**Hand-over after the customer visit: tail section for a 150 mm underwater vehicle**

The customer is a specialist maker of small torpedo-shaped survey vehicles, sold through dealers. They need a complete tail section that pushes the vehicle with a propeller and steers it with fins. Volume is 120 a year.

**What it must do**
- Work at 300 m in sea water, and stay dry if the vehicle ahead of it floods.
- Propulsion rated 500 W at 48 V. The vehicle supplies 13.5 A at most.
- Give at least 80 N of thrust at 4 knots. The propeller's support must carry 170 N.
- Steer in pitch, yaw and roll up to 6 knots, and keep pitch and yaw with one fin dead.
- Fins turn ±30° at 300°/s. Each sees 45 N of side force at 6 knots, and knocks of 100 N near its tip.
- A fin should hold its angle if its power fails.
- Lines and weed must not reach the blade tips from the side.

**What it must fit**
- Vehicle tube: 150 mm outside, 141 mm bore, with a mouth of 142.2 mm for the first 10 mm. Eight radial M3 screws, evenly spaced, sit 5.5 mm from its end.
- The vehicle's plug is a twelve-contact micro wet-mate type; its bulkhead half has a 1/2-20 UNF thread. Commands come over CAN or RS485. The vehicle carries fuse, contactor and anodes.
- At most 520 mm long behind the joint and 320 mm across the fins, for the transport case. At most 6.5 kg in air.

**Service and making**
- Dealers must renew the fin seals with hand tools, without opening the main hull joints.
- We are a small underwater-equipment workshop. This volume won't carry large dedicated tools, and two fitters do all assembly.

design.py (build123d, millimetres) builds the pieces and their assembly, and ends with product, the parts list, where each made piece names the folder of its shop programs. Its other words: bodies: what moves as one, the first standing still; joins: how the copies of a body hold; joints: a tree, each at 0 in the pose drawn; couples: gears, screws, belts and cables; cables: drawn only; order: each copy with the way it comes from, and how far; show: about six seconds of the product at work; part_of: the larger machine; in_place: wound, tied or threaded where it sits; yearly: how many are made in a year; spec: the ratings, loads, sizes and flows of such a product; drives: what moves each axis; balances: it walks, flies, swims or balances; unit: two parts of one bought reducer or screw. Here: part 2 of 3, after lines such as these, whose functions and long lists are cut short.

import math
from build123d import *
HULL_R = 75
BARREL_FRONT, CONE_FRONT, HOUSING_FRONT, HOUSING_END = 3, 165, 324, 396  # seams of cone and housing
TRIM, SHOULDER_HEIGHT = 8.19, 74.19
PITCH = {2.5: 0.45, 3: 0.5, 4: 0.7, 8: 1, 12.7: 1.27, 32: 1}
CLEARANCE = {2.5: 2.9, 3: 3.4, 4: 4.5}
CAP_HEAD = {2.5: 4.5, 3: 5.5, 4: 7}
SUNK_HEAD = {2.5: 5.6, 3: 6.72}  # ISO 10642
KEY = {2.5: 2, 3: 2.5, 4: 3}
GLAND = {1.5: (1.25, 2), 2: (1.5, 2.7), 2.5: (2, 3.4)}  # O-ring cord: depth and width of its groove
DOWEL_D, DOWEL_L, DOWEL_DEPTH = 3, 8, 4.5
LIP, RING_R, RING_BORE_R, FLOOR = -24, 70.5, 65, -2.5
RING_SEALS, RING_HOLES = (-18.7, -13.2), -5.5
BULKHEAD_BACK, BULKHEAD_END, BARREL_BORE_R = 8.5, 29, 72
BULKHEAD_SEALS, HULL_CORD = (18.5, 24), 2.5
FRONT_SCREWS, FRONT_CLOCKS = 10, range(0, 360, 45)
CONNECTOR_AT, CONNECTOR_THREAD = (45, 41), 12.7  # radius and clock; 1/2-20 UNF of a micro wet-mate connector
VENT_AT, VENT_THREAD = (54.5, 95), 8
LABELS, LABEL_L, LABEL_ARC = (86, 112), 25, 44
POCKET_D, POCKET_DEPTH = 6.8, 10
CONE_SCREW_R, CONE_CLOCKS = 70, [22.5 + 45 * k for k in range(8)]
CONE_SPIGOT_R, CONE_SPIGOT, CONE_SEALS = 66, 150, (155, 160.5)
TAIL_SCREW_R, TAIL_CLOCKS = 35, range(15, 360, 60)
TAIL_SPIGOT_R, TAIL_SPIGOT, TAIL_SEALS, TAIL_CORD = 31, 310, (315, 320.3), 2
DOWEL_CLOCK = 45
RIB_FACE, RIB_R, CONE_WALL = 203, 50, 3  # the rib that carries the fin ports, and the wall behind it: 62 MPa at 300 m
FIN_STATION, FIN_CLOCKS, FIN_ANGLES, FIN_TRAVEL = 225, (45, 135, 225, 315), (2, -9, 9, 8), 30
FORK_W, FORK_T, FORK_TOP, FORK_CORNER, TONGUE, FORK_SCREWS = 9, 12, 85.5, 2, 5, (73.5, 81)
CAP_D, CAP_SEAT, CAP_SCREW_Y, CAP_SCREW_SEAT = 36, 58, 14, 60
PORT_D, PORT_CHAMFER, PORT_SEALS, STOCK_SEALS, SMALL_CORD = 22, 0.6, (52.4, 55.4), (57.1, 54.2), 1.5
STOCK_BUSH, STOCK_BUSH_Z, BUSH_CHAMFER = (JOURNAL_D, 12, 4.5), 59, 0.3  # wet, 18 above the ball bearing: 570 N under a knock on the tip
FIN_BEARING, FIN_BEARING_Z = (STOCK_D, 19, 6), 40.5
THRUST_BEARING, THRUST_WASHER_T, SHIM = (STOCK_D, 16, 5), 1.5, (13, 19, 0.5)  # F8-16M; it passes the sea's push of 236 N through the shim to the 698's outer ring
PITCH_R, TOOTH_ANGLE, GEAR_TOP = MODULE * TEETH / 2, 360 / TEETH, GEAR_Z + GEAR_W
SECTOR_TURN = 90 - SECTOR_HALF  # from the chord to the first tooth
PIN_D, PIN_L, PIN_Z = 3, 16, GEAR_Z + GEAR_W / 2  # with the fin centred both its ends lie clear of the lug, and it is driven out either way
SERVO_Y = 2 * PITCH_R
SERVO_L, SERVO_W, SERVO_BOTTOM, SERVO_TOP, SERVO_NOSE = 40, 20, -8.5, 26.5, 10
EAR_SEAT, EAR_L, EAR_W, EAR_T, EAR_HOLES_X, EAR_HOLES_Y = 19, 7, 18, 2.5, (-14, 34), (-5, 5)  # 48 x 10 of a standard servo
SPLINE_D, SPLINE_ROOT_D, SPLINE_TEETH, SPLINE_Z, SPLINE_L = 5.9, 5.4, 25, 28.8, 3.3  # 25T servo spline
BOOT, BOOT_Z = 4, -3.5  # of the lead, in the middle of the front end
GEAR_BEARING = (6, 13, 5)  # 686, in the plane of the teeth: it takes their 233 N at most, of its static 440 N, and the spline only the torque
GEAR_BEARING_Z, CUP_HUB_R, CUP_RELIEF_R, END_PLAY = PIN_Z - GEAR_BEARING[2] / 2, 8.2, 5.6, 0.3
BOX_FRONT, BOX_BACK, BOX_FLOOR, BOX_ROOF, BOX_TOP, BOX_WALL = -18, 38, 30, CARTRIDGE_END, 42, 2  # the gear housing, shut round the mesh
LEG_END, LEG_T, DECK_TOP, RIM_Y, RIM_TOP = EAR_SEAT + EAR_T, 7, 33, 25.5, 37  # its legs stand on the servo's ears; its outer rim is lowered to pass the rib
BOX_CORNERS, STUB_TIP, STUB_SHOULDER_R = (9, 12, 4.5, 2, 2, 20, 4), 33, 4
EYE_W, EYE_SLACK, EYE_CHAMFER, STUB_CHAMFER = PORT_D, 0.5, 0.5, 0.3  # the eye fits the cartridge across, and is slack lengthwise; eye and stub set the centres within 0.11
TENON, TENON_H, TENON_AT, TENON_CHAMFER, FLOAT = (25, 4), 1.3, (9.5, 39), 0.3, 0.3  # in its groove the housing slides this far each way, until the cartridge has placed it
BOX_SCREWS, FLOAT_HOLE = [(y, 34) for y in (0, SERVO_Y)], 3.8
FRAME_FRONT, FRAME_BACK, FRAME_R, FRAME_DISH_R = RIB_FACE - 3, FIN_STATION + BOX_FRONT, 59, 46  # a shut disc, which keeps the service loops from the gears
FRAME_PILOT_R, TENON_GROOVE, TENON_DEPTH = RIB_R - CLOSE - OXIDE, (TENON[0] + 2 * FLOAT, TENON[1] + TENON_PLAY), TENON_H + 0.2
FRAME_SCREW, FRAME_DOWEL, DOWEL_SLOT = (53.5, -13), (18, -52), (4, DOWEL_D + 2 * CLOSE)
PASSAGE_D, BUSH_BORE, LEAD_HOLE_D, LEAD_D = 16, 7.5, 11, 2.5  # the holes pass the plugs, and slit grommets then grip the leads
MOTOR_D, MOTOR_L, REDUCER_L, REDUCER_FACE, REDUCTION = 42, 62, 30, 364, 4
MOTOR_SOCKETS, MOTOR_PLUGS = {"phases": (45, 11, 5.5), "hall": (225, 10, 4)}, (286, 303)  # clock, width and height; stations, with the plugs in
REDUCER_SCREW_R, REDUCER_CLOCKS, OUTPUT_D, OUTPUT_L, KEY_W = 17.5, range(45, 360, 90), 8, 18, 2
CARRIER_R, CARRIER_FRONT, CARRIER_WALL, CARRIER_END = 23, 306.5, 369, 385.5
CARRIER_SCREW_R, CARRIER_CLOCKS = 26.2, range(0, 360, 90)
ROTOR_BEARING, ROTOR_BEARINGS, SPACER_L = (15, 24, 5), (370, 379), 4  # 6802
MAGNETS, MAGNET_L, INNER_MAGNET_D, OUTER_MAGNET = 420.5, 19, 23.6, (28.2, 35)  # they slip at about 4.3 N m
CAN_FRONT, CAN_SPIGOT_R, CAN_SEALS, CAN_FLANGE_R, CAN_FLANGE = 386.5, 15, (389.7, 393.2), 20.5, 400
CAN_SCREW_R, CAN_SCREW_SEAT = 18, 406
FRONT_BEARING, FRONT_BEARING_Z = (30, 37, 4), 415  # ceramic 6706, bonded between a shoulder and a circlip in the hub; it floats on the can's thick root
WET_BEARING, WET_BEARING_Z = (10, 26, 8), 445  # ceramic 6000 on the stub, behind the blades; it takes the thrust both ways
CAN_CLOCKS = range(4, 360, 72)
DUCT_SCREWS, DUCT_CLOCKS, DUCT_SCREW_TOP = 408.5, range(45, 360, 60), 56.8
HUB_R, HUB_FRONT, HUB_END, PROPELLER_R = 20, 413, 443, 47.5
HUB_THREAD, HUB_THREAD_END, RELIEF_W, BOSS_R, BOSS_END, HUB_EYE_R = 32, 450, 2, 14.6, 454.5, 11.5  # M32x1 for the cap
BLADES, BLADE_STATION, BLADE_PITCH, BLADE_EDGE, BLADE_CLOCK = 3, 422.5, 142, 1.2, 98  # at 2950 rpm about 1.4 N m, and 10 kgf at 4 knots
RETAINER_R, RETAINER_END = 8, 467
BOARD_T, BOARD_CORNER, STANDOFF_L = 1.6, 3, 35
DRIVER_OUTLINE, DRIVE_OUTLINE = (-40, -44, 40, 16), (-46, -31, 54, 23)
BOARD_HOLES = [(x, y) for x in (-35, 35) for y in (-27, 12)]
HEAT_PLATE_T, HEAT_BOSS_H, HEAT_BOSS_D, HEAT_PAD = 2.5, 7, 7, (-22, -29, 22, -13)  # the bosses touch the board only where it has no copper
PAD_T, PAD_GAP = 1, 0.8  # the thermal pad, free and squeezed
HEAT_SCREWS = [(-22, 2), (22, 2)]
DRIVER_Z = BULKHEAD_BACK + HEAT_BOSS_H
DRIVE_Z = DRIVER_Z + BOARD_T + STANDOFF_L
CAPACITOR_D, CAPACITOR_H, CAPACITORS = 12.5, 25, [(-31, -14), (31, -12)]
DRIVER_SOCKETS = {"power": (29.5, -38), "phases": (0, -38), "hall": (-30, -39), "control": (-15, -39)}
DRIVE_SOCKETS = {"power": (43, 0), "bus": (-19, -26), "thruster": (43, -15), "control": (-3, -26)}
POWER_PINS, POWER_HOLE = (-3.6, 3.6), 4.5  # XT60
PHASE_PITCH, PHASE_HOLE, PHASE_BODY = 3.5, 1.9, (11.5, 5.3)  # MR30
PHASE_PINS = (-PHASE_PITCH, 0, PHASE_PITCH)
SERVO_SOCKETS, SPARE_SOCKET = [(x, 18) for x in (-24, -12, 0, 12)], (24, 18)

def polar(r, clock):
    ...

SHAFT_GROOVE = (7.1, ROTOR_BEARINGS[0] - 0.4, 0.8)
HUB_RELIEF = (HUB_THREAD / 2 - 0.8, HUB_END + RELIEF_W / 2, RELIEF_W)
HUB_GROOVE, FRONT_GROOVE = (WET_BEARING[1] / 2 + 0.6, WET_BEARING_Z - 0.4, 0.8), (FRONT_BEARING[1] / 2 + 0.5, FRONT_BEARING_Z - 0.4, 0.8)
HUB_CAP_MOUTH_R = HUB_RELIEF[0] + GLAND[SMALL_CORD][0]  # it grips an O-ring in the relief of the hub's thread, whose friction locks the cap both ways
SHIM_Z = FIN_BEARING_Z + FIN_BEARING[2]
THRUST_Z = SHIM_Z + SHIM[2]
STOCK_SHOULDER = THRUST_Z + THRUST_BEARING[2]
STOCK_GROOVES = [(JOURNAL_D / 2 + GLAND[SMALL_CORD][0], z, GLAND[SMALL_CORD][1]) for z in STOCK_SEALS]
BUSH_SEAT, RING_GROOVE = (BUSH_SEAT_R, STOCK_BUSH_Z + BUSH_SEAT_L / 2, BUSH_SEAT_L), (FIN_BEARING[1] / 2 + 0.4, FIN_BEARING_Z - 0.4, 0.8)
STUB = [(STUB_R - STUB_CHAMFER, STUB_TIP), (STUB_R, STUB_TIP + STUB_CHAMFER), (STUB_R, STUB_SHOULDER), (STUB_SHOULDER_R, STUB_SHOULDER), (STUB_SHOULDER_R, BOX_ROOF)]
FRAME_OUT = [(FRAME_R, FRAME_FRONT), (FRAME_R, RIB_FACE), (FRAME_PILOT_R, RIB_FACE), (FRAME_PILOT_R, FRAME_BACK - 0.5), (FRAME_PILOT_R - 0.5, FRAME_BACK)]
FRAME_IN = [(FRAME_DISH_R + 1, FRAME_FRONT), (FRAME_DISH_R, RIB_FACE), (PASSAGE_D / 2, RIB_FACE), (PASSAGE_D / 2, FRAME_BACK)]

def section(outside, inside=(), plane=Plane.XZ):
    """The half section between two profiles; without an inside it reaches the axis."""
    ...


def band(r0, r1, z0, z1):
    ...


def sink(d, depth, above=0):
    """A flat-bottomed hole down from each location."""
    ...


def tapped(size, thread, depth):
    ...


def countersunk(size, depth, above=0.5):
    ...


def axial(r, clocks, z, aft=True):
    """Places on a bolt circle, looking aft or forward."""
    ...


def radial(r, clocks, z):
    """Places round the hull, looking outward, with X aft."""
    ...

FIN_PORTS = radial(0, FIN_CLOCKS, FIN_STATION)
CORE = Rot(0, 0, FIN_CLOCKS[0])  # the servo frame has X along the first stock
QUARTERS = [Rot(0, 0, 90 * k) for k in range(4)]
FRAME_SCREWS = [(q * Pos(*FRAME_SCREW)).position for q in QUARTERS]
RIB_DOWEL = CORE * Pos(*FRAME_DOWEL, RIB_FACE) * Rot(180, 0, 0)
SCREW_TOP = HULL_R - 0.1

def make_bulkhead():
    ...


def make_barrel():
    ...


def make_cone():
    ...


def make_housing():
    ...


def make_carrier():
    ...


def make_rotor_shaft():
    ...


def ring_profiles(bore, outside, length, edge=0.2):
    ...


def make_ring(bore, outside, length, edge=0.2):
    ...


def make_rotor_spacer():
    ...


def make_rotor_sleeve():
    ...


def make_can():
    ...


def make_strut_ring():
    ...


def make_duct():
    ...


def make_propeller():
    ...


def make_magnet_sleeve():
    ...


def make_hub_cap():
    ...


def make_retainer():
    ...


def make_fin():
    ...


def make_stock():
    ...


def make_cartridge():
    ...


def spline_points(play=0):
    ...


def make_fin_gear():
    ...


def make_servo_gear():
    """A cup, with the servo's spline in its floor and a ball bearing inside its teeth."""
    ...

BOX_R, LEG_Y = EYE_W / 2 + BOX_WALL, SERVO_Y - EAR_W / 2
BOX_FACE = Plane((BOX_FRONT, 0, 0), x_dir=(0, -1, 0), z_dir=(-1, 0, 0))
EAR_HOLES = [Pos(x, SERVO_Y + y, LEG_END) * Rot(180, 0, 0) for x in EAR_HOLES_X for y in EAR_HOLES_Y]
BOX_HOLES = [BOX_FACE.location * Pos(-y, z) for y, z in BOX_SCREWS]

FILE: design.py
def box_outline(z):
    """Seen along the stock, with room for the tenon in front."""
    front = BOX_FRONT - TENON_H
    corners = [(front, -BOX_R), (BOX_R, -BOX_R), (BOX_R, LEG_Y), (BOX_BACK, LEG_Y), (BOX_BACK, LEG_Y + EAR_W), (0, SERVO_Y + BOX_R), (front, SERVO_Y + BOX_R)]
    with BuildSketch(Plane.XY.offset(z)) as sketch:
        Polygon(*corners, align=None)
        for corner, radius in zip(corners, BOX_CORNERS):
            fillet(sketch.vertices().sort_by_distance(corner)[0], radius)
    return sketch.sketch


def make_gear_housing():
    """It carries the servo, and the stub on which the servo's gear runs; its eye takes the cartridge's nose."""
    low, across = (Align.MIN, Align.MIN, Align.MIN), 2 * (SERVO_Y + BOX_R)
    with BuildPart() as part:
        extrude(box_outline(LEG_END), amount=BOX_TOP - LEG_END, dir=(0, 0, 1))
        split(bisect_by=BOX_FACE, keep=Keep.BOTTOM)
        with Locations((BOX_FRONT + LEG_T, -BOX_R, LEG_END)):  # between the legs
            Box(BOX_BACK - BOX_FRONT - 2 * LEG_T, across, BOX_FLOOR - LEG_END, align=low, mode=Mode.SUBTRACT)
        with Locations((BOX_FRONT, -BOX_R, LEG_END)):  # over the next servo
            Box(LEG_T, BOX_R + LEG_Y, BOX_FLOOR - LEG_END, align=low, mode=Mode.SUBTRACT)
        with Locations((BOX_R, -BOX_R, DECK_TOP), (BOX_FRONT, RIM_Y, RIM_TOP)):
            Box(BOX_BACK - BOX_FRONT, across, BOX_TOP - DECK_TOP, align=low, mode=Mode.SUBTRACT)
        with BuildSketch(Plane.XY.offset(BOX_FLOOR)):  # the gears' chamber
            SlotCenterPoint((0, SERVO_Y / 2), (0, 0), EYE_W)
        extrude(amount=BOX_ROOF - BOX_FLOOR, mode=Mode.SUBTRACT)
        with BuildSketch(Plane.XY.offset(BOX_FLOOR)):  # the eye
            SlotCenterToCenter(EYE_SLACK, EYE_W)
        extrude(amount=BOX_TOP - BOX_FLOOR, mode=Mode.SUBTRACT)
        chamfer(part.faces().sort_by(Axis.Z)[-1].inner_wires()[0].edges(), EYE_CHAMFER)
        revolve(section(STUB, plane=Plane.XZ.offset(-SERVO_Y)), Axis((0, SERVO_Y, 0), (0, 0, 1)))
        with BuildSketch(BOX_FACE):
            with Locations((-TENON_AT[0], TENON_AT[1])):
                SlotOverall(*TENON)
        extrude(amount=TENON_H)
        chamfer(part.faces().sort_by(Axis.X)[0].edges(), TENON_CHAMFER)
        with Locations(*EAR_HOLES):
            tapped(3, 6.5, 8)
        with Locations(*BOX_HOLES):
            sink(3, LEG_T + 0.5)
    return part.part


def on_frame(*spots):
    """Places on the frame, for (y, z) of each of the four fin drives."""
    return [q * Pos(z, -y) * Rot(0, 0, 90) for q in QUARTERS for y, z in spots]


LEAD_HOLES = on_frame((SERVO_Y, BOOT_Z))


def make_frame():
    with BuildPart() as part:
        revolve(section(FRAME_OUT, FRAME_IN), Axis.Z)
        with BuildSketch(Plane.XY.offset(FRAME_BACK)):
            with Locations(*on_frame(TENON_AT)):
                SlotOverall(*TENON_GROOVE)
        extrude(amount=-TENON_DEPTH, mode=Mode.SUBTRACT)
        with Locations((0, 0, FRAME_BACK)):
            for places, d in ((on_frame(*BOX_SCREWS), FLOAT_HOLE), (LEAD_HOLES, LEAD_HOLE_D), (FRAME_SCREWS, CLEARANCE[3])):
                with Locations(*places):
                    sink(d, FRAME_BACK - FRAME_FRONT)
        with BuildSketch(Plane.XY.offset(RIB_FACE)):
            with Locations(FRAME_DOWEL):
                SlotOverall(*DOWEL_SLOT, rotation=90)
        extrude(amount=FRAME_FRONT - RIB_FACE, mode=Mode.SUBTRACT)
    return part.part


# ---- Boards
def rectangle(outline, z, corner):
    x0, y0, x1, y1 = outline
    with BuildSketch(Plane.XY.offset(z)) as sketch:
        with Locations(((x0 + x1) / 2, (y0 + y1) / 2)):
            RectangleRounded(x1 - x0, y1 - y0, corner)
    return sketch.sketch


HEAT_OUTLINE = (BOARD_HOLES[0][0] - HEAT_BOSS_D / 2, BOARD_HOLES[0][1] - HEAT_BOSS_D / 2, BOARD_HOLES[-1][0] + HEAT_BOSS_D / 2, BOARD_HOLES[-1][1] + HEAT_BOSS_D / 2)


def make_heat_plate():
    with BuildPart() as part:
        extrude(rectangle(HEAT_OUTLINE, 0, HEAT_BOSS_D / 2), amount=HEAT_PLATE_T)
        extrude(rectangle(HEAT_PAD, 0, 2), amount=HEAT_BOSS_H - PAD_GAP)
        with BuildSketch():
            with Locations(*BOARD_HOLES):
                Circle(HEAT_BOSS_D / 2)
        extrude(amount=HEAT_BOSS_H)
        with Locations(*[(x, y, HEAT_BOSS_H) for x, y in BOARD_HOLES]):
            sink(3, HEAT_BOSS_H)
        with Locations(*[(x, y, HEAT_PLATE_T) for x, y in HEAT_SCREWS]):
            countersunk(3, HEAT_PLATE_T, 0)
    return part.part


def make_board(outline, power_sockets, phase_sockets=()):
    with BuildPart() as part:
        extrude(rectangle(outline, 0, BOARD_CORNER), amount=BOARD_T)
        with Locations(*[(x, y, BOARD_T) for x, y in BOARD_HOLES]):
            sink(3.2, BOARD_T)
        for sockets, pins, hole in ((power_sockets, POWER_PINS, POWER_HOLE), (phase_sockets, PHASE_PINS, PHASE_HOLE)):
            for x, y in sockets:
                with Locations(*[(x + pin, y, BOARD_T) for pin in pins]):
                    sink(hole, BOARD_T)
    return part.part


def make_driver_board():
    return make_board(DRIVER_OUTLINE, [DRIVER_SOCKETS["power"]], [DRIVER_SOCKETS["phases"]])


def make_drive_board():
    return make_board(DRIVE_OUTLINE, [DRIVE_SOCKETS["power"], DRIVE_SOCKETS["thruster"]])


# ---- Bought parts
CONNECTOR_PINS = [polar(5.7, 40 * k) for k in range(9)] + [polar(2.1, 20 + 120 * k) for k in range(3)]


def make_screw(size, length, sunk=False):
    head = [(size / 2, (size - SUNK_HEAD[size]) / 2), (SUNK_HEAD[size] / 2, 0)] if sunk else [(size / 2, 0), (CAP_HEAD[size] / 2, 0), (CAP_HEAD[size] / 2, 0.9 * size), (CAP_HEAD[size] / 2 - 0.1 * size, size)]
    with BuildPart() as part:
        revolve(section([(0.38 * size, -length), (size / 2, -length + 0.12 * size), *head]), Axis.Z)
        with BuildSketch(Plane.XY.offset(head[-1][1])):
            RegularPolygon((KEY[size] - 0.5 * sunk) / 2, 6, major_radius=False)
        extrude(amount=-0.5 * size, mode=Mode.SUBTRACT)
    return part.part


def make_button_screw(size, length):
    """ISO 7380"""
    head = [(size / 2, 0), (0.95 * size, 0), (0.95 * size, 0.08 * size), (0.4 * size, 0.55 * size, size)]
    with BuildPart() as part:
        revolve(section([(0.38 * size, -length), (size / 2, -length + 0.12 * size), *head]), Axis.Z)
        with BuildSketch(Plane.XY.offset(head[-1][1])):
            RegularPolygon((KEY[size] - 0.5) / 2, 6, major_radius=False)
        extrude(amount=-0.35 * size, mode=Mode.SUBTRACT)
    return part.part


def make_pin(d, length):
    with BuildPart() as part:
        revolve(section([(0.4 * d, 0), (d / 2, 0.1 * d), (d / 2, length - 0.1 * d), (0.4 * d, length)]), Axis.Z)
    return part.part


def make_o_ring(bore, cord):
    with BuildPart() as part:
        Torus((bore + cord) / 2, cord / 2)
    return part.part


def fitted_o_ring(groove_r, cord):
    """Stretched about 2% and lying in the middle of a groove that ends at this radius."""
    return make_o_ring(2 * groove_r - GLAND[cord][0] - cord, cord)


def make_inner_ring(bore, outside, width):
    return make_ring(bore, bore + 0.325 * (outside - bore), width)


def make_outer_ring(bore, outside, width):
    step = 0.325 * (outside - bore) / 2
    ring, shield = outside / 2 - step, bore / 2 + step + 0.03
    with BuildPart() as part:
        revolve(section(ring_profiles(bore, outside, width)[0], [(ring, 0), (ring, 0.3), (shield, 0.3), (shield, width - 0.3), (ring, width - 0.3), (ring, width)]), Axis.Z)
    return part.part


def make_thrust_seat():
    """The housing washer, with the cage of balls on it."""
    (bore, outside, height), t = THRUST_BEARING, THRUST_WASHER_T
    with BuildPart() as part:
        revolve(band(bore / 2 + 0.1, outside / 2, 0, t), Axis.Z)
        revolve(band(bore / 2 + 0.8, outside / 2 - 0.8, t, height - t), Axis.Z)
    return part.part


def make_thrust_collar():
    """The shaft washer."""
    return make_ring(THRUST_BEARING[0], THRUST_BEARING[1] - 0.2, THRUST_WASHER_T)


def make_stock_bush():
    """As pressed into its anodised seat: its bore has closed to 10.05."""
    bore, outside, length = STOCK_BUSH
    return make_ring(bore + 0.05, outside + 0.04, length)


def make_retaining_ring(bore, outside):
    with BuildPart() as part:
        revolve(band(bore / 2, outside / 2, -0.7, 0), Axis.Z, 335)
    return part.part


def make_connector():
    """Its hexagon bears on z = 0; the pins point to +Z."""
    with BuildPart() as part:
        with BuildSketch():
            RegularPolygon(9.5, 6, major_radius=False, rotation=15)
        extrude(amount=4.5)
        revolve(section([(CONNECTOR_THREAD / 2, -16), (CONNECTOR_THREAD / 2, 4.5), (9.5, 4.5), (9.5, 7.5), (5, 7.5), (5, 9), (6.5, 9), (6.5, 10.5)]), Axis.Z)
        revolve(band(CONNECTOR_THREAD / 2 + 0.65, CONNECTOR_THREAD / 2 + 2.65, 0, 1.15), Axis.Z, mode=Mode.SUBTRACT)
    return part.part


def make_connector_body():
    with BuildPart() as part:
        revolve(section([(7.8, 7.5), (7.8, 18), (7.2, 18.6)]), Axis.Z)
        add(make_connector(), mode=Mode.SUBTRACT)
        with Locations(*CONNECTOR_PINS):
            add(make_connector_pin(), mode=Mode.SUBTRACT)
    return part.part


def make_connector_pin():
    with BuildPart() as part:
        revolve(section([(1.2, 12), (1.2, 14), (0.7, 14), (0.7, 17), (1.2, 17), (1.2, 25.5), (0, 26.7, 1.2)]), Axis.Z)
    return part.part


def make_vent_plug():
    with BuildPart() as part:
        revolve(section([(VENT_THREAD / 2, -8), (VENT_THREAD / 2, 0), (7.5, 0), (7.5, 3), (7, 3.5)]), Axis.Z)
        revolve(band(VENT_THREAD / 2 + 0.5, VENT_THREAD / 2 + 2.5, 0, 1.15), Axis.Z, mode=Mode.SUBTRACT)
        with BuildSketch(Plane.XY.offset(3.5)):
            RegularPolygon(2, 6, major_radius=False)
        extrude(amount=-3, mode=Mode.SUBTRACT)
    return part.part


def make_label():
    with BuildPart() as part:
        revolve(band(HULL_R, HULL_R + 0.15, 0, LABEL_L), Axis.Z, LABEL_ARC)
    return part.part


def make_servo_case():
    middle = SERVO_L / 2 - SERVO_NOSE
    with BuildPart() as part:
        with BuildSketch(Plane.XY.offset(SERVO_BOTTOM)):
            with Locations((middle, 0)):
                RectangleRounded(SERVO_L, SERVO_W - 0.1, 1.5)
        extrude(amount=SERVO_TOP - SERVO_BOTTOM)
        with BuildSketch(Plane.XY.offset(EAR_SEAT)):
            with Locations((middle, 0)):
                RectangleRounded(SERVO_L + 2 * EAR_L, EAR_W, 1.5)
            with Locations(*[(x, y) for x in EAR_HOLES_X for y in EAR_HOLES_Y]):
                Circle(CLEARANCE[3] / 2, mode=Mode.SUBTRACT)
        extrude(amount=EAR_T)
        with BuildSketch(Plane.XY.offset(SERVO_TOP)):
            with Locations((5, 0)):
                SlotCenterToCenter(10, 15)
        extrude(amount=2)
        with Locations((-SERVO_NOSE, 0, BOOT_Z)):
            Box(BOOT, BOOT, BOOT, align=(Align.MAX, Align.CENTER, Align.CENTER))
        with Locations((0, 0, SERVO_TOP + 2)):
            sink(8.05, 8)
    return part.part


def make_servo_output():
    with BuildPart() as part:
        revolve(section([(4, SERVO_TOP - 6), (4, SPLINE_Z)]), Axis.Z)
        with BuildSketch(Plane.XY.offset(SPLINE_Z)):
            Polygon(*spline_points(), align=None)
        extrude(amount=SPLINE_L)
    return part.part


MOTOR_FACE = REDUCER_FACE - REDUCER_L
MOTOR_BACK = MOTOR_FACE - MOTOR_L


def make_motor_stator():
    with BuildPart() as part:
        revolve(section([(MOTOR_D / 2 - 1, MOTOR_BACK), (MOTOR_D / 2, MOTOR_BACK + 1), (MOTOR_D / 2, MOTOR_FACE)],
                        [(0, MOTOR_BACK), (0, MOTOR_BACK + 4), (2.53, MOTOR_BACK + 4), (2.53, MOTOR_BACK + 10), (10.5, MOTOR_BACK + 10), (10.5, MOTOR_FACE - 6), (2.53, MOTOR_FACE - 6), (2.53, MOTOR_FACE)]), Axis.Z)
    return part.part


def make_motor_socket(kind):
    """A socket on the motor's side, with the keyed plug of its lead in it."""
    (clock, width, height), (front, back) = MOTOR_SOCKETS[kind], MOTOR_PLUGS
    with BuildPart() as part:
        with Locations(*radial(MOTOR_D / 2 + height / 2, [clock], back)):
            Box((back - front) / 2, width, height, align=(Align.MAX, Align.CENTER, Align.CENTER))
            Box(back - front, width - 1, height - 1, align=(Align.MAX, Align.CENTER, Align.CENTER))
            Box((back - front) / 2, width, height, align=(Align.MAX, Align.CENTER, Align.MAX))
        revolve(band(0, MOTOR_D / 2, front, back), Axis.Z, mode=Mode.SUBTRACT)
    return part.part


def make_motor_rotor():
    """Magnet rotor, shaft and sun wheel."""
    with BuildPart() as part:
        revolve(section([(2.5, MOTOR_BACK + 4.1), (2.5, MOTOR_BACK + 10.1), (10, MOTOR_BACK + 10.1), (10, MOTOR_FACE - 6.1), (2.5, MOTOR_FACE - 6.1), (2.5, MOTOR_FACE + 3),
                         (5.5, MOTOR_FACE + 3), (5.5, MOTOR_FACE + 14)]), Axis.Z)
    return part.part


def make_reducer_housing():
    pilot = ROTOR_BEARINGS[0] - SPACER_L
    with BuildPart() as part:
        revolve(section([(MOTOR_D / 2, MOTOR_FACE), (MOTOR_D / 2, REDUCER_FACE - 0.5), (MOTOR_D / 2 - 0.5, REDUCER_FACE), (ROTOR_BEARING[1] / 2 - 0.02, REDUCER_FACE), (ROTOR_BEARING[1] / 2 - 0.02, pilot)],
                        [(16.6, MOTOR_FACE), (16.6, MOTOR_FACE + 20), (OUTPUT_D / 2 + 0.02, MOTOR_FACE + 20), (OUTPUT_D / 2 + 0.02, pilot)]), Axis.Z)
        with Locations(*axial(REDUCER_SCREW_R, REDUCER_CLOCKS, REDUCER_FACE)):
            sink(3, 7)
    return part.part

def make_reducer_output():
    """Planet carrier and keyed output shaft."""
    with BuildPart() as part:
        revolve(section([(16.4, MOTOR_FACE + 3), (16.4, MOTOR_FACE + 19.9), (OUTPUT_D / 2 - 0.01, MOTOR_FACE + 19.9), (OUTPUT_D / 2 - 0.01, REDUCER_FACE + OUTPUT_L)],
                        [(5.7, MOTOR_FACE + 3), (5.7, MOTOR_FACE + 14.5), (0, MOTOR_FACE + 14.5), (0, REDUCER_FACE + OUTPUT_L)]), Axis.Z)
        with Locations((0, 0, REDUCER_FACE + 5)):
            Box(OUTPUT_D / 2 + 0.8, KEY_W - 0.02, 12, align=(Align.MIN, Align.CENTER, Align.MIN))
    return part.part


def make_standoff():
    with BuildPart() as part:
        with BuildSketch():
            RegularPolygon(2.75, 6, major_radius=False)
        extrude(amount=STANDOFF_L)
        revolve(section([(1.5, -6), (1.5, 0)]), Axis.Z)
        with Locations((0, 0, STANDOFF_L)):
            sink(3, 7)
    return part.part


def make_grommet(hole, bore):
    """Its flange bears on z = 0, and its barb springs out behind the servo frame."""
    r, t, lip, barb = hole / 2 + 0.1, FRAME_BACK - RIB_FACE, 1.5, 0.5
    with BuildPart() as part:
        revolve(section([(r + lip, -lip), (r + lip, 0), (r, 0), (r, t), (r + barb, t), (r - barb, t + lip)],
                        [(bore / 2 + 1, -lip), (bore / 2, 1 - lip), (bore / 2, t + lip - 1), (bore / 2 + 1, t + lip)]), Axis.Z)
    return part.part


def make_thermal_pad():
    with BuildPart() as part:
        extrude(rectangle(HEAT_PAD, 0, 2), amount=PAD_T)
    return part.part


def make_capacitor():
    with BuildPart() as part:
        Cylinder(CAPACITOR_D / 2, CAPACITOR_H, align=(Align.CENTER, Align.CENTER, Align.MIN))
        fillet(part.edges().group_by(Axis.Z)[-1], 0.8)
    return part.part


# Length, width, height, and height with the plug. Bus and servos take JST XH, Hall and control leads JST PH: no lead fits a socket of another pin-out
SOCKETS = {"power": (15.6, 8.2, 16, 24), "phases": (*PHASE_BODY, 10, 18), "bus": (17.4, 5.8, 7, 10), "servo": (9.9, 5.8, 7, 10),
           "hall": (13.9, 4.5, 6, 8), "control": (7.9, 4.5, 6, 8)}


def make_socket(kind):
    """A board header with its keyed plug in it."""
    length, width, height, top = SOCKETS[kind]
    with BuildPart() as part:
        Box(length, width, height, align=(Align.CENTER, Align.CENTER, Align.MIN))
        Box(length - 1.4, width - 1.4, top, align=(Align.CENTER, Align.CENTER, Align.MIN))
        if kind in ("power", "phases"):
            pins, hole = (POWER_PINS, POWER_HOLE) if kind == "power" else (PHASE_PINS, PHASE_HOLE)
            with Locations(*[(pin, 0) for pin in pins]):
                Cylinder(hole / 2 - 0.1, BOARD_T + 1, align=(Align.CENTER, Align.CENTER, Align.MAX))
    return part.part


# ---- Places
HULL = Pos(0, 0, SHOULDER_HEIGHT) * Rot(0, 0, 90) * Rot(0, -TRIM, 0) * Plane((0, 0, 0), x_dir=(0, 0, 1), z_dir=(1, 0, 0)).location
PORTS = [HULL * port for port in FIN_PORTS]
STOCKS = [port * Rot(0, 0, angle) for port, angle in zip(PORTS, FIN_ANGLES)]
SERVOS = [port * Pos(0, SERVO_Y) for port in PORTS]
OUTPUTS = [servo * Rot(0, 0, TOOTH_ANGLE / 2 - SECTOR_TURN - angle) for servo, angle in zip(SERVOS, FIN_ANGLES)]
PROPELLER = HULL * Rot(0, 0, BLADE_CLOCK)
CONNECTOR, VENT = (HULL * axial(r, [clock], FLOOR, aft=False)[0] for r, clock in (CONNECTOR_AT, VENT_AT))
DRIVER_TOP, DRIVE_TOP = HULL * Pos(0, 0, DRIVER_Z + BOARD_T), HULL * Pos(0, 0, DRIVE_Z + BOARD_T)


def at(station):
    return HULL * Pos(0, 0, station)


def copies(piece, places, frame=Location()):
    return [frame * place * piece for place in places]


def lifted(frames, *heights):
    return [frame * Pos(0, 0, z) for frame in frames for z in heights]


if __name__ == "__main__":
    m3x8, m3x16, sunk_m3x8 = make_screw(3, 8), make_screw(3, 16), make_screw(3, 8, sunk=True)
    power_socket = make_socket("power")
    assembly = Compound(children=[
        HULL * make_bulkhead(),  # Bulkhead-1
        HULL * make_barrel(),  # Barrel-1
        HULL * make_cone(),  # Tail cone-1
        HULL * make_housing(),  # Thruster housing-1
        *copies(fitted_o_ring(RING_R, HULL_CORD), lifted([HULL], *RING_SEALS)),  # Vehicle O-ring
        *copies(fitted_o_ring(BARREL_BORE_R, HULL_CORD), lifted([HULL], *BULKHEAD_SEALS)),  # Bulkhead O-ring
        *copies(fitted_o_ring(CONE_SPIGOT_R, HULL_CORD), lifted([HULL], *CONE_SEALS)),  # Cone O-ring
        *copies(fitted_o_ring(TAIL_SPIGOT_R, TAIL_CORD), lifted([HULL], *TAIL_SEALS)),  # Housing O-ring
        *copies(sunk_m3x8, radial(SCREW_TOP, FRONT_CLOCKS, FRONT_SCREWS), HULL),  # Front screw
        *copies(m3x16, axial(CONE_SCREW_R, CONE_CLOCKS, CONE_FRONT + POCKET_DEPTH), HULL),  # Cone screw
        *copies(m3x16, axial(TAIL_SCREW_R, TAIL_CLOCKS, HOUSING_FRONT + POCKET_DEPTH), HULL),  # Tail screw
        *copies(make_pin(DOWEL_D, DOWEL_L), lifted([*axial(CONE_SCREW_R, [DOWEL_CLOCK], CONE_FRONT), *axial(TAIL_SCREW_R, [DOWEL_CLOCK], HOUSING_FRONT), RIB_DOWEL], -DOWEL_DEPTH), HULL),  # Dowel
        *copies(make_label(), lifted([HULL * Rot(0, 0, -LABEL_ARC / 2)], *LABELS)),  # Label
        CONNECTOR * make_connector(),  # Connector base-1
        CONNECTOR * make_connector_body(),  # Connector body-1
        *copies(make_connector_pin(), [Pos(*p) for p in CONNECTOR_PINS], CONNECTOR),  # Connector pin
        CONNECTOR * Pos(0, 0, 0.55) * make_o_ring(14, SMALL_CORD),  # Connector O-ring-1
        VENT * make_vent_plug(),  # Vent plug-1
        VENT * Pos(0, 0, 0.55) * make_o_ring(9, SMALL_CORD),  # Vent O-ring-1
        at(BULKHEAD_BACK) * make_heat_plate(),  # Heat plate-1
        *copies(make_screw(3, 6, sunk=True), [Pos(*p) for p in HEAT_SCREWS], at(BULKHEAD_BACK + HEAT_PLATE_T)),  # Heat plate screw
        at(DRIVER_Z - PAD_GAP) * make_thermal_pad(),  # Thermal pad-1
        at(DRIVER_Z) * make_driver_board(),  # Thruster driver board-1
        at(DRIVE_Z) * make_drive_board(),  # Drive board-1
        *copies(make_standoff(), [Pos(*p) for p in BOARD_HOLES], DRIVER_TOP),  # Standoff
        *copies(make_screw(3, 6), [Pos(*p) for p in BOARD_HOLES], DRIVE_TOP),  # Board screw
        *copies(make_capacitor(), [Pos(*p) for p in CAPACITORS], DRIVER_TOP),  # Link capacitor
        *copies(power_socket, [DRIVER_TOP * Pos(*DRIVER_SOCKETS["power"]), DRIVE_TOP * Pos(*DRIVE_SOCKETS["power"]), DRIVE_TOP * Pos(*DRIVE_SOCKETS["thruster"])]),  # Power socket
        DRIVER_TOP * Pos(*DRIVER_SOCKETS["phases"]) * make_socket("phases"),  # Phase socket-1
        DRIVER_TOP * Pos(*DRIVER_SOCKETS["hall"]) * make_socket("hall"),  # Hall socket-1
        DRIVE_TOP * Pos(*DRIVE_SOCKETS["bus"]) * make_socket("bus"),  # Signal socket-1
        *copies(make_socket("control"), [DRIVER_TOP * Pos(*DRIVER_SOCKETS["control"]), DRIVE_TOP * Pos(*DRIVE_SOCKETS["control"])]),  # Control socket
        *copies(make_socket("servo"), [Pos(*p) for p in SERVO_SOCKETS], DRIVE_TOP),  # Servo socket
        HULL * CORE * make_frame(),  # Servo frame-1
        at(RIB_FACE) * make_grommet(PASSAGE_D, BUSH_BORE),  # Cable bush-1
        *copies(make_grommet(LEAD_HOLE_D, LEAD_D), LEAD_HOLES, at(RIB_FACE) * CORE),  # Lead grommet
        *copies(m3x8, [Pos(p.X, p.Y, FRAME_FRONT) * Rot(180, 0, 0) for p in FRAME_SCREWS], HULL * CORE),  # Frame screw
        *copies(make_gear_housing(), PORTS),  # Gear housing
        *copies(make_screw(3, 10), [port * hole * Pos(0, 0, FRAME_BACK - RIB_FACE) for port in PORTS for hole in BOX_HOLES]),  # Gear housing screw
        *copies(make_servo_case(), SERVOS),  # Servo case
        *copies(make_servo_output(), OUTPUTS),  # Servo output
        *copies(m3x8, [port * hole * Pos(0, 0, EAR_T) for port in PORTS for hole in EAR_HOLES]),  # Servo screw
        *copies(make_servo_gear(), OUTPUTS),  # Servo gear
        *copies(make_outer_ring(*GEAR_BEARING), lifted(OUTPUTS, GEAR_BEARING_Z)),  # Gear bearing outer
        *copies(make_inner_ring(*GEAR_BEARING), lifted(SERVOS, GEAR_BEARING_Z)),  # Gear bearing inner
        *copies(make_cartridge(), PORTS),  # Cartridge
        *copies(fitted_o_ring(PORT_D / 2, SMALL_CORD), lifted(PORTS, *PORT_SEALS)),  # Port O-ring
        *copies(fitted_o_ring(STOCK_GROOVES[0][0], SMALL_CORD), lifted(PORTS, *STOCK_SEALS)),  # Stock O-ring
        *copies(make_stock_bush(), lifted(PORTS, STOCK_BUSH_Z)),  # Stock bush
        *copies(make_thrust_collar(), lifted(STOCKS, STOCK_SHOULDER - THRUST_WASHER_T)),  # Thrust bearing upper
        *copies(make_thrust_seat(), lifted(PORTS, THRUST_Z)),  # Thrust bearing lower
        *copies(make_ring(*SHIM, 0.05), lifted(PORTS, SHIM_Z)),  # Shim ring
        *copies(make_outer_ring(*FIN_BEARING), lifted(PORTS, FIN_BEARING_Z)),  # Fin bearing outer
        *copies(make_inner_ring(*FIN_BEARING), lifted(STOCKS, FIN_BEARING_Z)),  # Fin bearing inner
        *copies(make_retaining_ring(17, 2 * RING_GROOVE[0]), lifted(PORTS, FIN_BEARING_Z)),  # Bore ring
        *copies(make_screw(3, 6), [port * Pos(0, y, CAP_SCREW_SEAT) for port in PORTS for y in (-CAP_SCREW_Y, CAP_SCREW_Y)]),  # Cartridge screw
        *copies(make_stock(), STOCKS),  # Fin stock
        *copies(make_fin_gear(), [stock * Rot(0, 0, SECTOR_TURN) for stock in STOCKS]),  # Fin gear
        *copies(make_pin(PIN_D, PIN_L), [stock * Pos(-PIN_L / 2, 0, PIN_Z) * Rot(0, 90, 0) for stock in STOCKS]),  # Cross pin
        *copies(make_fin(), STOCKS),  # Fin
        *copies(make_screw(2.5, 12, sunk=True), [stock * Pos(0, -FORK_T / 2, z) * Rot(90, 0, 0) for stock in STOCKS for z in FORK_SCREWS]),  # Fin screw
        HULL * make_carrier(),  # Motor carrier-1
        *copies(make_screw(2.5, 8), axial(CARRIER_SCREW_R, CARRIER_CLOCKS, CARRIER_FRONT, aft=False), HULL),  # Carrier screw
        HULL * make_motor_stator(),  # Motor stator-1
        HULL * make_motor_socket("phases"),  # Motor phase socket-1
        HULL * make_motor_socket("hall"),  # Motor Hall socket-1
        HULL * make_motor_rotor(),  # Motor rotor-1
        HULL * make_reducer_housing(),  # Reducer housing-1
        HULL * make_reducer_output(),  # Reducer output-1
        *copies(make_screw(3, 10, sunk=True), axial(REDUCER_SCREW_R, REDUCER_CLOCKS, CARRIER_WALL), HULL),  # Reducer screw
        HULL * make_rotor_shaft(),  # Rotor shaft-1
        *copies(make_outer_ring(*ROTOR_BEARING), lifted([HULL], *ROTOR_BEARINGS)),  # Rotor bearing outer
        *copies(make_inner_ring(*ROTOR_BEARING), lifted([HULL], *ROTOR_BEARINGS)),  # Rotor bearing inner
        *copies(make_rotor_spacer(), [at(z - SPACER_L) for z in ROTOR_BEARINGS]),  # Rotor spacer
        at(ROTOR_BEARINGS[1] - SPACER_L) * make_rotor_sleeve(),  # Rotor sleeve-1
        at(ROTOR_BEARINGS[0]) * make_retaining_ring(2 * SHAFT_GROOVE[0], 17.4),  # Shaft ring-1
        at(MAGNETS) * make_ring(ROTOR_BEARING[0], INNER_MAGNET_D, MAGNET_L),  # Inner magnet-1
        HULL * make_can(),  # Can-1
        *copies(fitted_o_ring(CAN_SPIGOT_R, SMALL_CORD), lifted([HULL], *CAN_SEALS)),  # Can O-ring
        HULL * make_strut_ring(),  # Strut ring-1
        *copies(make_screw(2.5, 16), axial(CAN_SCREW_R, CAN_CLOCKS, CAN_SCREW_SEAT), HULL),  # Can screw
        HULL * make_duct(),  # Duct-1
        *copies(make_screw(2.5, 5, sunk=True), radial(DUCT_SCREW_TOP, DUCT_CLOCKS, DUCT_SCREWS), HULL),  # Duct screw
        PROPELLER * make_propeller(),  # Propeller-1
        at(MAGNETS) * make_ring(*OUTER_MAGNET, MAGNET_L),  # Outer magnet-1
        PROPELLER * make_magnet_sleeve(),  # Magnet sleeve-1
        PROPELLER * make_hub_cap(),  # Hub cap-1
        at(HUB_RELIEF[1]) * fitted_o_ring(HUB_CAP_MOUTH_R, SMALL_CORD),  # Hub cap O-ring-1
        at(FRONT_BEARING_Z) * make_outer_ring(*FRONT_BEARING),  # Front bearing outer-1
        at(FRONT_BEARING_Z) * make_inner_ring(*FRONT_BEARING),  # Front bearing inner-1
        at(FRONT_BEARING_Z) * make_retaining_ring(34.6, 2 * FRONT_GROOVE[0]),  # Front circlip-1
        at(WET_BEARING_Z) * make_outer_ring(*WET_BEARING),  # Wet bearing outer-1
        at(WET_BEARING_Z) * make_inner_ring(*WET_BEARING),  # Wet bearing inner-1
        at(WET_BEARING_Z) * make_retaining_ring(23.4, 2 * HUB_GROOVE[0]),  # Hub circlip-1
        HULL * make_retainer(),  # Hub retainer-1
        at(RETAINER_END) * make_button_screw(4, 16),  # Retainer screw-1
    ])


def point(frame, *p):
    return [round(v, 3) for v in (frame * Pos(*p)).position] if p else point(frame, 0, 0, 0)


def way(frame, *v):
    return [round(c, 6) for c in (frame * Pos(*v)).position - frame.position]


def named(piece, *numbers):
    return [f"{piece}-{n}" for n in numbers]


def every(piece, count):
    return named(piece, *range(1, count + 1))


def pair(piece, n):
    return named(piece, 2 * n - 1, 2 * n)


def put(pieces, toward, travel):
    return {"put": [pieces] if isinstance(pieces, str) else pieces, "from": toward, "travel": travel}


def thread(size, frame, top, bottom, male=False):
    return {"male": male, "d": size, "pitch": PITCH[size], "from": point(frame, 0, 0, top), "to": point(frame, 0, 0, bottom)}


def made(folder, material, finish, **more):
    return {"folder": folder, "material": material, "finish": finish, **more}


def screw(name):
    return {"bought": name, "finish": "stainless steel", "material": "stainless steel 316"}


def o_ring(size):
    return {"bought": f"ORING {size}", "finish": "black rubber", "material": "rubber NBR"}


def unit(name, finish, material, grams, **more):
    return {"bought": name, "finish": finish, "material": material, "grams": grams, **more}


def cable(d, finish, stops):
    """Each stop is a point and a direction in the hull's own frame."""
    return {"d": d, "finish": finish, "through": [["hull", point(HULL, *p), way(HULL, *Vector(v).normalized())] for p, v in stops]}


def plug(board, xy, kind, shift=0):
    """Where a wire leaves a plug."""
    return xy[0] + shift, xy[1], board + BOARD_T + SOCKETS[kind][3]


def ahead(x, y, z):
    return (x, y, z), (0, 0, -1)


def behind(x, y, z):
    return (x, y, z), (0, 0, 1)


def service_loop(r, clock, turn, back=165, front=110):
    """Slack, wound round the inside of the barrel, so that the bulkhead can be drawn out."""
    count = math.ceil(turn / 90)
    stops = [(clock + turn * k / count, back + (front - back) * k / count) for k in range(count + 1)]
    return [((*polar(r, a), z), (*polar(r * math.radians(turn), a + 90), front - back)) for a, z in stops]


def servo_lead(n, turn):
    start = (FIN_PORTS[n] * Pos(-SERVO_NOSE - BOOT, SERVO_Y, BOOT_Z)).position
    clock = math.degrees(math.atan2(start.Y, start.X))
    return cable(LEAD_D, "black rubber", [ahead(*start), ahead(start.X, start.Y, FRAME_FRONT - 5), *service_loop(44 + 5 * n, clock + 30, turn), ahead(*plug(DRIVE_Z, SERVO_SOCKETS[n], "servo"))])


def motor_lead(n, d, finish, kind, shift, end):
    """From its plug on the motor it winds round the motor's back, so that the thruster can be drawn out and unplugged, and runs forward through the servo core."""
    (clock, _, height), lane = MOTOR_SOCKETS[kind], 90 - 90 * n
    start, xy = (Rot(0, 0, clock) * Pos(MOTOR_D / 2 + height / 2, shift, MOTOR_PLUGS[0])).position, polar(2, lane)
    slack = service_loop(35.5 - 3 * n, clock + 45, (lane - clock) % 360 - 90, MOTOR_BACK - 1, MOTOR_BACK - 3)
    inward = (*polar(12, lane), MOTOR_BACK - 3.5), (*polar(-1, lane), 0)
    return cable(d, finish, [ahead(*start), *slack, inward, ahead(*xy, FIN_STATION + EAR_HOLES_X[1]), ahead(*xy, FRAME_FRONT - 5),
                             *service_loop(35 - 4.3 * n, 100, 470, 140 - 4 * n), ahead(*end[:2], DRIVE_Z + 12), ahead(*end)])


def connector_lead(d, finish, shift, end, rise):
    x, y = polar(*CONNECTOR_AT)
    x, y = x + shift[0], y + shift[1]
    return cable(d, finish, [behind(x, y, FLOOR + 16), behind(x, y, end[2]), (((x + end[0]) / 2, (y + end[1]) / 2, end[2] + rise), (end[0] - x, end[1] - y, 0)), ahead(*end)])


def jumper(d, finish, start, end):
    return cable(d, finish, [behind(*start), (((start[0] + end[0]) / 2, (start[1] + end[1]) / 2, start[2] + 12), (end[0] - start[0], end[1] - start[1], 0)), ahead(*end[:2], start[2]), ahead(*end)])


AFT, FORWARD = way(HULL, 0, 0, 1), way(HULL, 0, 0, -1)
FINS = range(1, 5)
POWER_WIRES = list(zip(POWER_PINS, ("black rubber", "red rubber")))
ALUMINIUM, ANODISED, GLOSS = "aluminium 6061-T6", "black anodised", "gloss black paint"
GEARMOTOR = "brushless motor 42 mm, 48 V 500 W 11800 rpm, with Hall sensors, MR30 and PicoBlade sockets, and planetary gearbox 4:1"
SERVO = "bus servo 40 x 20, 12 V 1.6 N m (limited to 2.1) 300 deg/s, steel gears, absolute sensor over 360 degrees"
WET_MATE = "wet-mate bulkhead connector, micro, 12 pins male, 1/2-20 UNF, with leads"
THRUST_F8 = "thrust ball bearing F8-16M, 8 x 16 x 5, greased"
CERAMIC_6706, CERAMIC_6000 = "full ceramic ball bearing 6706, 30 x 37 x 4", "full ceramic ball bearing 6000, 10 x 26 x 8"


def cartridge_steps(n):
    port, stock = PORTS[n - 1], STOCKS[n - 1]
    out, inward = way(port, 0, 0, 1), way(port, 0, 0, -1)
    return [{"group": f"cartridge {n}", "steps": [
                {"put": [f"Cartridge-{n}"]},
                {"put": pair("Stock O-ring", n), "in_place": "opened"}, put(f"Stock bush-{n}", out, 15),
                put([f"Thrust bearing upper-{n}", f"Thrust bearing lower-{n}"], inward, 25), put(f"Shim ring-{n}", inward, 20),
                put([f"Fin bearing inner-{n}", f"Fin bearing outer-{n}"], inward, 20), put(f"Bore ring-{n}", inward, 10),
                put(f"Fin stock-{n}", out, 45), put(f"Fin gear-{n}", inward, 20), put(f"Cross pin-{n}", way(stock, math.copysign(1, FIN_ANGLES[n - 1]), 0, 0), 25),
                {"put": pair("Port O-ring", n), "in_place": "opened"}]},
            put(f"@cartridge {n}", out, 50), put(pair("Cartridge screw", n), out, 20)]


def servo_steps(n):
    out, inward = way(PORTS[n - 1], 0, 0, 1), way(PORTS[n - 1], 0, 0, -1)
    return [{"group": f"fin drive {n}", "steps": [
                {"put": [f"Gear housing-{n}"]},
                {"group": f"gear {n}", "steps": [{"put": [f"Servo gear-{n}"]}, put([f"Gear bearing outer-{n}", f"Gear bearing inner-{n}"], out, 10)]},
                put(f"@gear {n}", inward, 20), put([f"Servo case-{n}", f"Servo output-{n}"], inward, 20),
                put(named("Servo screw", *range(4 * n - 3, 4 * n + 1)), inward, 40)]},
            put(f"@fin drive {n}", AFT, 65), put(pair("Gear housing screw", n), FORWARD, 20)]


def radial_steps(piece, clocks):
    return [put(f"{piece}-{n}", way(HULL, *polar(1, a), 0), 15) for n, a in enumerate(clocks, 1)]


product = {
    "name": "AUV tail propulsion and steering section, 150 mm",
    "yearly": 120,
    "part_of": "autonomous underwater vehicle",
    "balances": True,
    "pieces": {
        "Bulkhead": made("bulkhead", ALUMINIUM, ANODISED),
        "Barrel": made("barrel", ALUMINIUM, GLOSS),
        "Tail cone": made("cone", ALUMINIUM, GLOSS),
        "Thruster housing": made("housing", ALUMINIUM, GLOSS),
        "Heat plate": made("heat_plate", ALUMINIUM, "aluminium"),
        "Thruster driver board": made("driver_board", "FR4", "green"),
        "Drive board": made("drive_board", "FR4", "green"),
        "Servo frame": made("frame", ALUMINIUM, "aluminium"),
        "Gear housing": made("gear_housing", ALUMINIUM, "aluminium"),
        "Servo gear": made("servo_gear", "alloy steel 42CrMo4", "blackened steel"),
        "Cartridge": made("cartridge", ALUMINIUM, GLOSS),
        "Fin stock": made("stock", "stainless steel 316", "stainless steel"),
        "Fin gear": made("fin_gear", "alloy steel 42CrMo4", "blackened steel"),
        "Fin": made("fin", "acetal (POM)", "black plastic"),
        "Motor carrier": made("carrier", ALUMINIUM, "aluminium"),
        "Rotor shaft": made("rotor_shaft", "stainless steel 430", "stainless steel"),
        "Rotor spacer": made("rotor_spacer", ALUMINIUM, "aluminium"),
        "Rotor sleeve": made("rotor_sleeve", "stainless steel 303", "stainless steel"),
        "Can": made("can", "titanium grade 2", "titanium"),
        "Strut ring": made("strut_ring", "aluminium A356", GLOSS),
        "Duct": made("duct", "acetal (POM)", "black plastic"),
        "Propeller": made("propeller", "stainless steel 316", "polished stainless steel", threads=[thread(HUB_THREAD, Location(), HUB_THREAD_END, HUB_END + RELIEF_W, male=True)]),
        "Magnet sleeve": made("magnet_sleeve", "stainless steel 316", "stainless steel"),
        "Hub cap": made("hub_cap", "acetal (POM)", "black plastic", threads=[thread(HUB_THREAD, Location(), HUB_END + RELIEF_W, HUB_THREAD_END)]),
        "Hub retainer": made("retainer", "stainless steel 316", "polished stainless steel"),
        "Vehicle O-ring": o_ring("135x2.5"), "Bulkhead O-ring": o_ring("138x2.5"), "Cone O-ring": o_ring("126x2.5"), "Housing O-ring": o_ring("58x2"),
        "Connector O-ring": o_ring("14x1.5"), "Vent O-ring": o_ring("9x1.5"), "Port O-ring": o_ring("19x1.5"), "Stock O-ring": o_ring("9.5x1.5"), "Can O-ring": o_ring("27x1.5"),
        "Hub cap O-ring": o_ring("30x1.5"),
        "Front screw": screw("ISO10642 M3x8"), "Cone screw": screw("ISO4762 M3x16"), "Tail screw": screw("ISO4762 M3x16"), "Heat plate screw": screw("ISO10642 M3x6"),
        "Board screw": screw("ISO4762 M3x6"), "Frame screw": screw("ISO4762 M3x8"), "Servo screw": screw("ISO4762 M3x8"), "Gear housing screw": screw("ISO4762 M3x10"),
        "Cartridge screw": screw("ISO4762 M3x6"), "Fin screw": screw("ISO10642 M2.5x12"), "Carrier screw": screw("ISO4762 M2.5x8"),
        "Reducer screw": screw("ISO10642 M3x10"), "Can screw": screw("ISO4762 M2.5x16"), "Duct screw": screw("ISO10642 M2.5x5"),
        "Retainer screw": screw("ISO7380 M4x16"), "Dowel": screw("ISO2338 3x8"),
        "Cross pin": unit("hardened dowel pin ISO 8734, 3 m6 x 16, stainless C1", "stainless steel", "stainless steel 420", 0.9),
        "Fin bearing outer": {"bought": "BEARING 698"}, "Fin bearing inner": {"bought": "BEARING 698"},
        "Gear bearing outer": {"bought": "BEARING 686"}, "Gear bearing inner": {"bought": "BEARING 686"},
        "Thrust bearing upper": unit(THRUST_F8, "steel", "bearing steel 100Cr6", 1.5), "Thrust bearing lower": unit(THRUST_F8, "steel", "bearing steel 100Cr6", 2.5),
        "Shim ring": unit("shim ring DIN 988, 13 x 19 x 0.5", "steel", "spring steel", 0.6),
        "Rotor bearing outer": {"bought": "BEARING 6802"}, "Rotor bearing inner": {"bought": "BEARING 6802"},
        "Stock bush": unit("acetal plain bush 10 x 12 x 4.5", "black plastic", "acetal (POM)", 0.3),
        "Front bearing outer": unit(CERAMIC_6706, "white ceramic", "ceramic", 4), "Front bearing inner": unit(CERAMIC_6706, "white ceramic", "ceramic", 2),
        "Wet bearing outer": unit(CERAMIC_6000, "white ceramic", "ceramic", 10), "Wet bearing inner": unit(CERAMIC_6000, "white ceramic", "ceramic", 5),
        "Hub circlip": unit("internal circlip without lugs for a 26 bore, 27.2 x 23.4 x 0.7", "stainless steel", "stainless steel 316", 0.8, flexible=True),
        "Front circlip": unit("internal circlip without lugs for a 37 bore, 38 x 34.6 x 0.7", "stainless steel", "stainless steel 316", 1, flexible=True),
        "Bore ring": unit("internal circlip without lugs for a 19 bore, 19.8 x 17 x 0.7", "stainless steel", "stainless spring steel 301", 0.4, flexible=True),
        "Shaft ring": unit("external circlip without lugs for a 15 shaft, 17.4 x 14.2 x 0.7", "stainless steel", "stainless spring steel 301", 0.4, flexible=True),
        "Label": unit("blank self-adhesive foil label 58 x 25", "light grey plastic", "PET", 0.3),
        "Connector base": unit(WET_MATE, "stainless steel", "stainless steel 316", 30, threads=[thread(CONNECTOR_THREAD, Location(), 0, -16, male=True)]),
        "Connector body": unit(WET_MATE, "black rubber", "rubber CR", 4),
        "Connector pin": unit(WET_MATE, "gold", "brass C360", 0.3),
        "Vent plug": unit("sealing plug M8x1 with O-ring seat", "stainless steel", "stainless steel 316", 7, threads=[thread(VENT_THREAD, Location(), 0, -8, male=True)]),
        "Thermal pad": unit("self-adhesive thermal pad 44 x 16 x 1, 5 W/mK", "grey rubber", "silicone", 2),
        "Cable bush": unit("slit push-in rubber grommet for a 16 hole in 4 plate, bore 7.5", "black rubber", "rubber NBR", 1.6),
        "Lead grommet": unit("slit push-in rubber grommet for an 11 hole in 4 plate, bore 2.5", "black rubber", "rubber NBR", 1),
        "Standoff": unit("hexagon standoff M3x35, male-female", "aluminium", ALUMINIUM, 2.5,
                         threads=[thread(3, Location(), 0, -6, male=True), thread(3, Location(), STANDOFF_L, STANDOFF_L - 7)]),
        "Link capacitor": unit("electrolytic capacitor 470 uF 63 V, 12.5 x 25", "dark red plastic", "aluminium", 4.5),
        # Only the headers are soldered; each is drawn as one piece with the plug of its lead
        "Power socket": unit("XT60 board header with plug, 30 A", "yellow plastic", "PA6", 7),
        "Phase socket": unit("MR30 upright board header with keyed plug, 15 A continuous, 30 A peak", "yellow plastic", "PA6", 3),
        "Signal socket": unit("JST XH header 6-pin with plug", "white plastic", "PA6", 1),
        "Hall socket": unit("JST PH header 6-pin with plug", "white plastic", "PA6", 0.6),
        "Control socket": unit("JST PH header 3-pin with plug", "white plastic", "PA6", 0.3),
        "Servo socket": unit("JST XH header 3-pin with plug", "white plastic", "PA6", 0.6),
        "Servo case": unit(SERVO, "dark red paint", "aluminium", 65),
        "Servo output": unit(SERVO, "steel", "steel", 5),
        "Motor stator": unit(GEARMOTOR, "blackened steel", "steel", 270),
        "Motor phase socket": unit(GEARMOTOR, "yellow plastic", "PA6", 3), "Motor Hall socket": unit(GEARMOTOR, "white plastic", "PA6", 0.5),
        "Motor rotor": unit(GEARMOTOR, "steel", "steel", 95),
        "Reducer housing": unit(GEARMOTOR, "steel", "steel", 115, threads=[thread(3, p, 0, -7) for p in axial(REDUCER_SCREW_R, REDUCER_CLOCKS, REDUCER_FACE)]),
        "Reducer output": unit(GEARMOTOR, "steel", "steel", 75),
        "Inner magnet": unit("Halbach ring magnet N48H, 8 poles, 23.6 x 15 x 19", "nickel", "NdFeB", 37),
        "Outer magnet": unit("Halbach ring magnet N48H, 8 poles, 35 x 28.2 x 19, sealed in epoxy", "black plastic", "NdFeB", 44),
    },
    "bodies": {
        "hull": ["Tail cone-1"],
        **{f"fin {n}": [f"Fin-{n}", f"Fin stock-{n}", f"Fin gear-{n}", f"Cross pin-{n}", *pair("Fin screw", n), f"Fin bearing inner-{n}", f"Thrust bearing upper-{n}"] for n in FINS},
        **{f"servo {n}": [f"Servo output-{n}", f"Servo gear-{n}", f"Gear bearing outer-{n}"] for n in FINS},
        "propeller": ["Propeller-1", "Outer magnet-1", "Magnet sleeve-1", "Hub cap-1", "Hub cap O-ring-1", "Front bearing outer-1", "Front circlip-1", "Wet bearing outer-1", "Hub circlip-1",
                      "Rotor shaft-1", "Inner magnet-1", "Rotor sleeve-1", "Shaft ring-1", *every("Rotor bearing inner", 2), "Reducer output-1"],
        "motor rotor": ["Motor rotor-1"],
    },
    # Every screw, the connector and the vent plug are set with medium threadlocker, which this list leaves out
    "joins": [
        ["Dowel-1", "Barrel-1", "press"], ["Dowel-2", "Tail cone-1", "press"], ["Dowel-3", "Tail cone-1", "press"],
        *[[label, "Barrel-1", "glue"] for label in every("Label", 2)],
        *[[f"Cross pin-{n}", f"Fin stock-{n}", "press"] for n in FINS], *[[f"Stock bush-{n}", f"Cartridge-{n}", "press"] for n in FINS],
        *[[f"Gear bearing outer-{n}", f"Servo gear-{n}", "press"] for n in FINS], *[[c, "Rotor shaft-1", "press"] for c in every("Rotor bearing inner", 2)],
        ["Inner magnet-1", "Rotor shaft-1", "glue"], ["Outer magnet-1", "Propeller-1", "glue"], ["Magnet sleeve-1", "Propeller-1", "glue"],
        ["Front bearing outer-1", "Propeller-1", "glue"], ["Wet bearing outer-1", "Propeller-1", "press"],
        ["Thermal pad-1", "Heat plate-1", "glue"], *[[c, "Servo frame-1", "press"] for c in ("Cable bush-1", *every("Lead grommet", 4))],
        *[[c, "Thruster driver board-1", "solder"] for c in (*every("Link capacitor", 2), "Power socket-1", "Phase socket-1", "Hall socket-1", "Control socket-1")],
        *[[c, "Drive board-1", "solder"] for c in ("Power socket-2", "Power socket-3", "Signal socket-1", "Control socket-2", *every("Servo socket", 4))],
    ],
    "joints": [
        *[{"name": f"fin {n}", "type": "hinge", "on": "hull", "moves": f"fin {n}", "at": point(port, 0, 0, STOCK_BUSH_Z), "axis": way(port, 0, 0, 1),
           "range": [-FIN_TRAVEL - angle, FIN_TRAVEL - angle]} for n, port, angle in zip(FINS, PORTS, FIN_ANGLES)],
        *[{"name": f"servo {n}", "type": "hinge", "on": "hull", "moves": f"servo {n}", "at": point(servo, 0, 0, SERVO_TOP), "axis": way(servo, 0, 0, 1)} for n, servo in zip(FINS, SERVOS)],
        {"name": "propeller", "type": "hinge", "on": "hull", "moves": "propeller", "at": point(at(WET_BEARING_Z)), "axis": AFT},
        {"name": "motor rotor", "type": "hinge", "on": "hull", "moves": "motor rotor", "at": point(at(MOTOR_FACE)), "axis": AFT},
    ],
    "couples": [
        *[{"follows": f"servo {n}", "drive": f"fin {n}", "ratio": -1, "between": [f"Servo gear-{n}", f"Fin gear-{n}"]} for n in FINS],
        {"follows": "motor rotor", "drive": "propeller", "ratio": REDUCTION, "between": ["Motor rotor-1", "Reducer output-1"], "unit": True},
    ],
    # A fin at 6 knots asks 1.4 N m at most, with bush and seals. Unpowered, it is held by the drag of gears and seals; a knock turns it, through the servo, to its stop.
    # The gears mesh in any tooth: each servo finds its fin's two stops once, and stores their middle as zero.
    "drives": [
        *[{"joint": f"fin {n}", "by": [f"Servo case-{n}", f"Servo output-{n}"], "rated": 1.5, "peak": 2, "speed": 300, "brake": False} for n in FINS],
        {"joint": "propeller", "by": ["Motor stator-1", "Motor rotor-1"], "rated": 1.4, "peak": 2.1, "speed": 2950 * 6, "brake": False},
    ],

    # Rails: 48 V, 13.5 A from the vehicle, to the drive board and on to the thruster driver, which holds its intake to 12 A. The vehicle holds main fuse, contactor and stop.
    #   Its path bears the motor's peak and the servos' together, 18.5 A: four connector pins each way (4.6 A each), XT60 plugs, leads of 2.5 mm2.
    #   12 V, 5 A from the drive board's converter for the four servos, 1.2 A each at peak. 12 V, 210 mA from the vehicle for the drive board's logic (3.3 V, by a converter).
    #   12 V, 0.5 A from the thruster driver's converter for its gates, Hall sensors (5 V) and logic (3.3 V).
    # Motor: the driver's three half bridges, 17 A at most, by three phase leads of 1.5 mm2 with an MR30 at each end (15 A, 30 A peak). Pull-downs keep the bridges off in a reset.
    # Phase currents: a shunt and its amplifier under each half bridge. Hall sensors and winding thermistor: the driver's controller, by the six-core lead.
    # Each servo, with its angle sensor: the drive board's serial servo line, by its three-core lead. Thruster driver: a serial port, by the control lead.
    # CAN or RS485, as the plug is pinned: the drive board's transceivers, behind a TVS array each, by the bus lead (one pair, 12 V, signal ground). On loss of the bus the propeller stops and the fins centre.
    #   A pull-down keeps the RS485 driver off the bus in a reset.
    "cables": [
        *[connector_lead(3.4, colour, (pin / 2, 1.5), plug(DRIVE_Z, DRIVE_SOCKETS["power"], "power", pin), 15) for pin, colour in POWER_WIRES],
        connector_lead(3.5, "grey rubber", (0, -2), plug(DRIVE_Z, DRIVE_SOCKETS["bus"], "bus"), 24),
        *[jumper(3.4, colour, plug(DRIVE_Z, DRIVE_SOCKETS["thruster"], "power", pin), plug(DRIVER_Z, DRIVER_SOCKETS["power"], "power", pin)) for pin, colour in POWER_WIRES],
        jumper(2, "grey rubber", plug(DRIVE_Z, DRIVE_SOCKETS["control"], "control"), plug(DRIVER_Z, DRIVER_SOCKETS["control"], "control")),
        motor_lead(0, 3, "grey rubber", "hall", 0, plug(DRIVER_Z, DRIVER_SOCKETS["hall"], "hall")),
        *[motor_lead(n, 2.4, colour, "phases", PHASE_PINS[n - 1], plug(DRIVER_Z, DRIVER_SOCKETS["phases"], "phases", PHASE_PINS[n - 1]))
          for n, colour in enumerate(("yellow rubber", "green rubber", "blue rubber"), 1)],
        *[servo_lead(n, turn) for n, turn in enumerate((440, 360, 270, 170))],
    ],
    # All leads go through the servo frame on the bench, before the slit grommets close round them. The motor's harness is plugged to the motor at the cone's open tail.
    # Each servo's spline centres it in its gear before its ears are screwed down.
    # The gear housings' screws stay a quarter turn slack until each cartridge has drawn its housing to the centre distance; they are tightened from the front, before the barrel goes on.
    "order": [
        {"put": ["Tail cone-1"]},
        put("Dowel-2", AFT, 15), put("Dowel-3", FORWARD, 60),
        {"group": "servo core", "steps": [
            {"put": ["Servo frame-1"]}, *[step for n in FINS for step in servo_steps(n)], put(["Cable bush-1", *every("Lead grommet", 4)], FORWARD, 15)]},
        put("@servo core", FORWARD, 120), put(every("Frame screw", 4), FORWARD, 60),
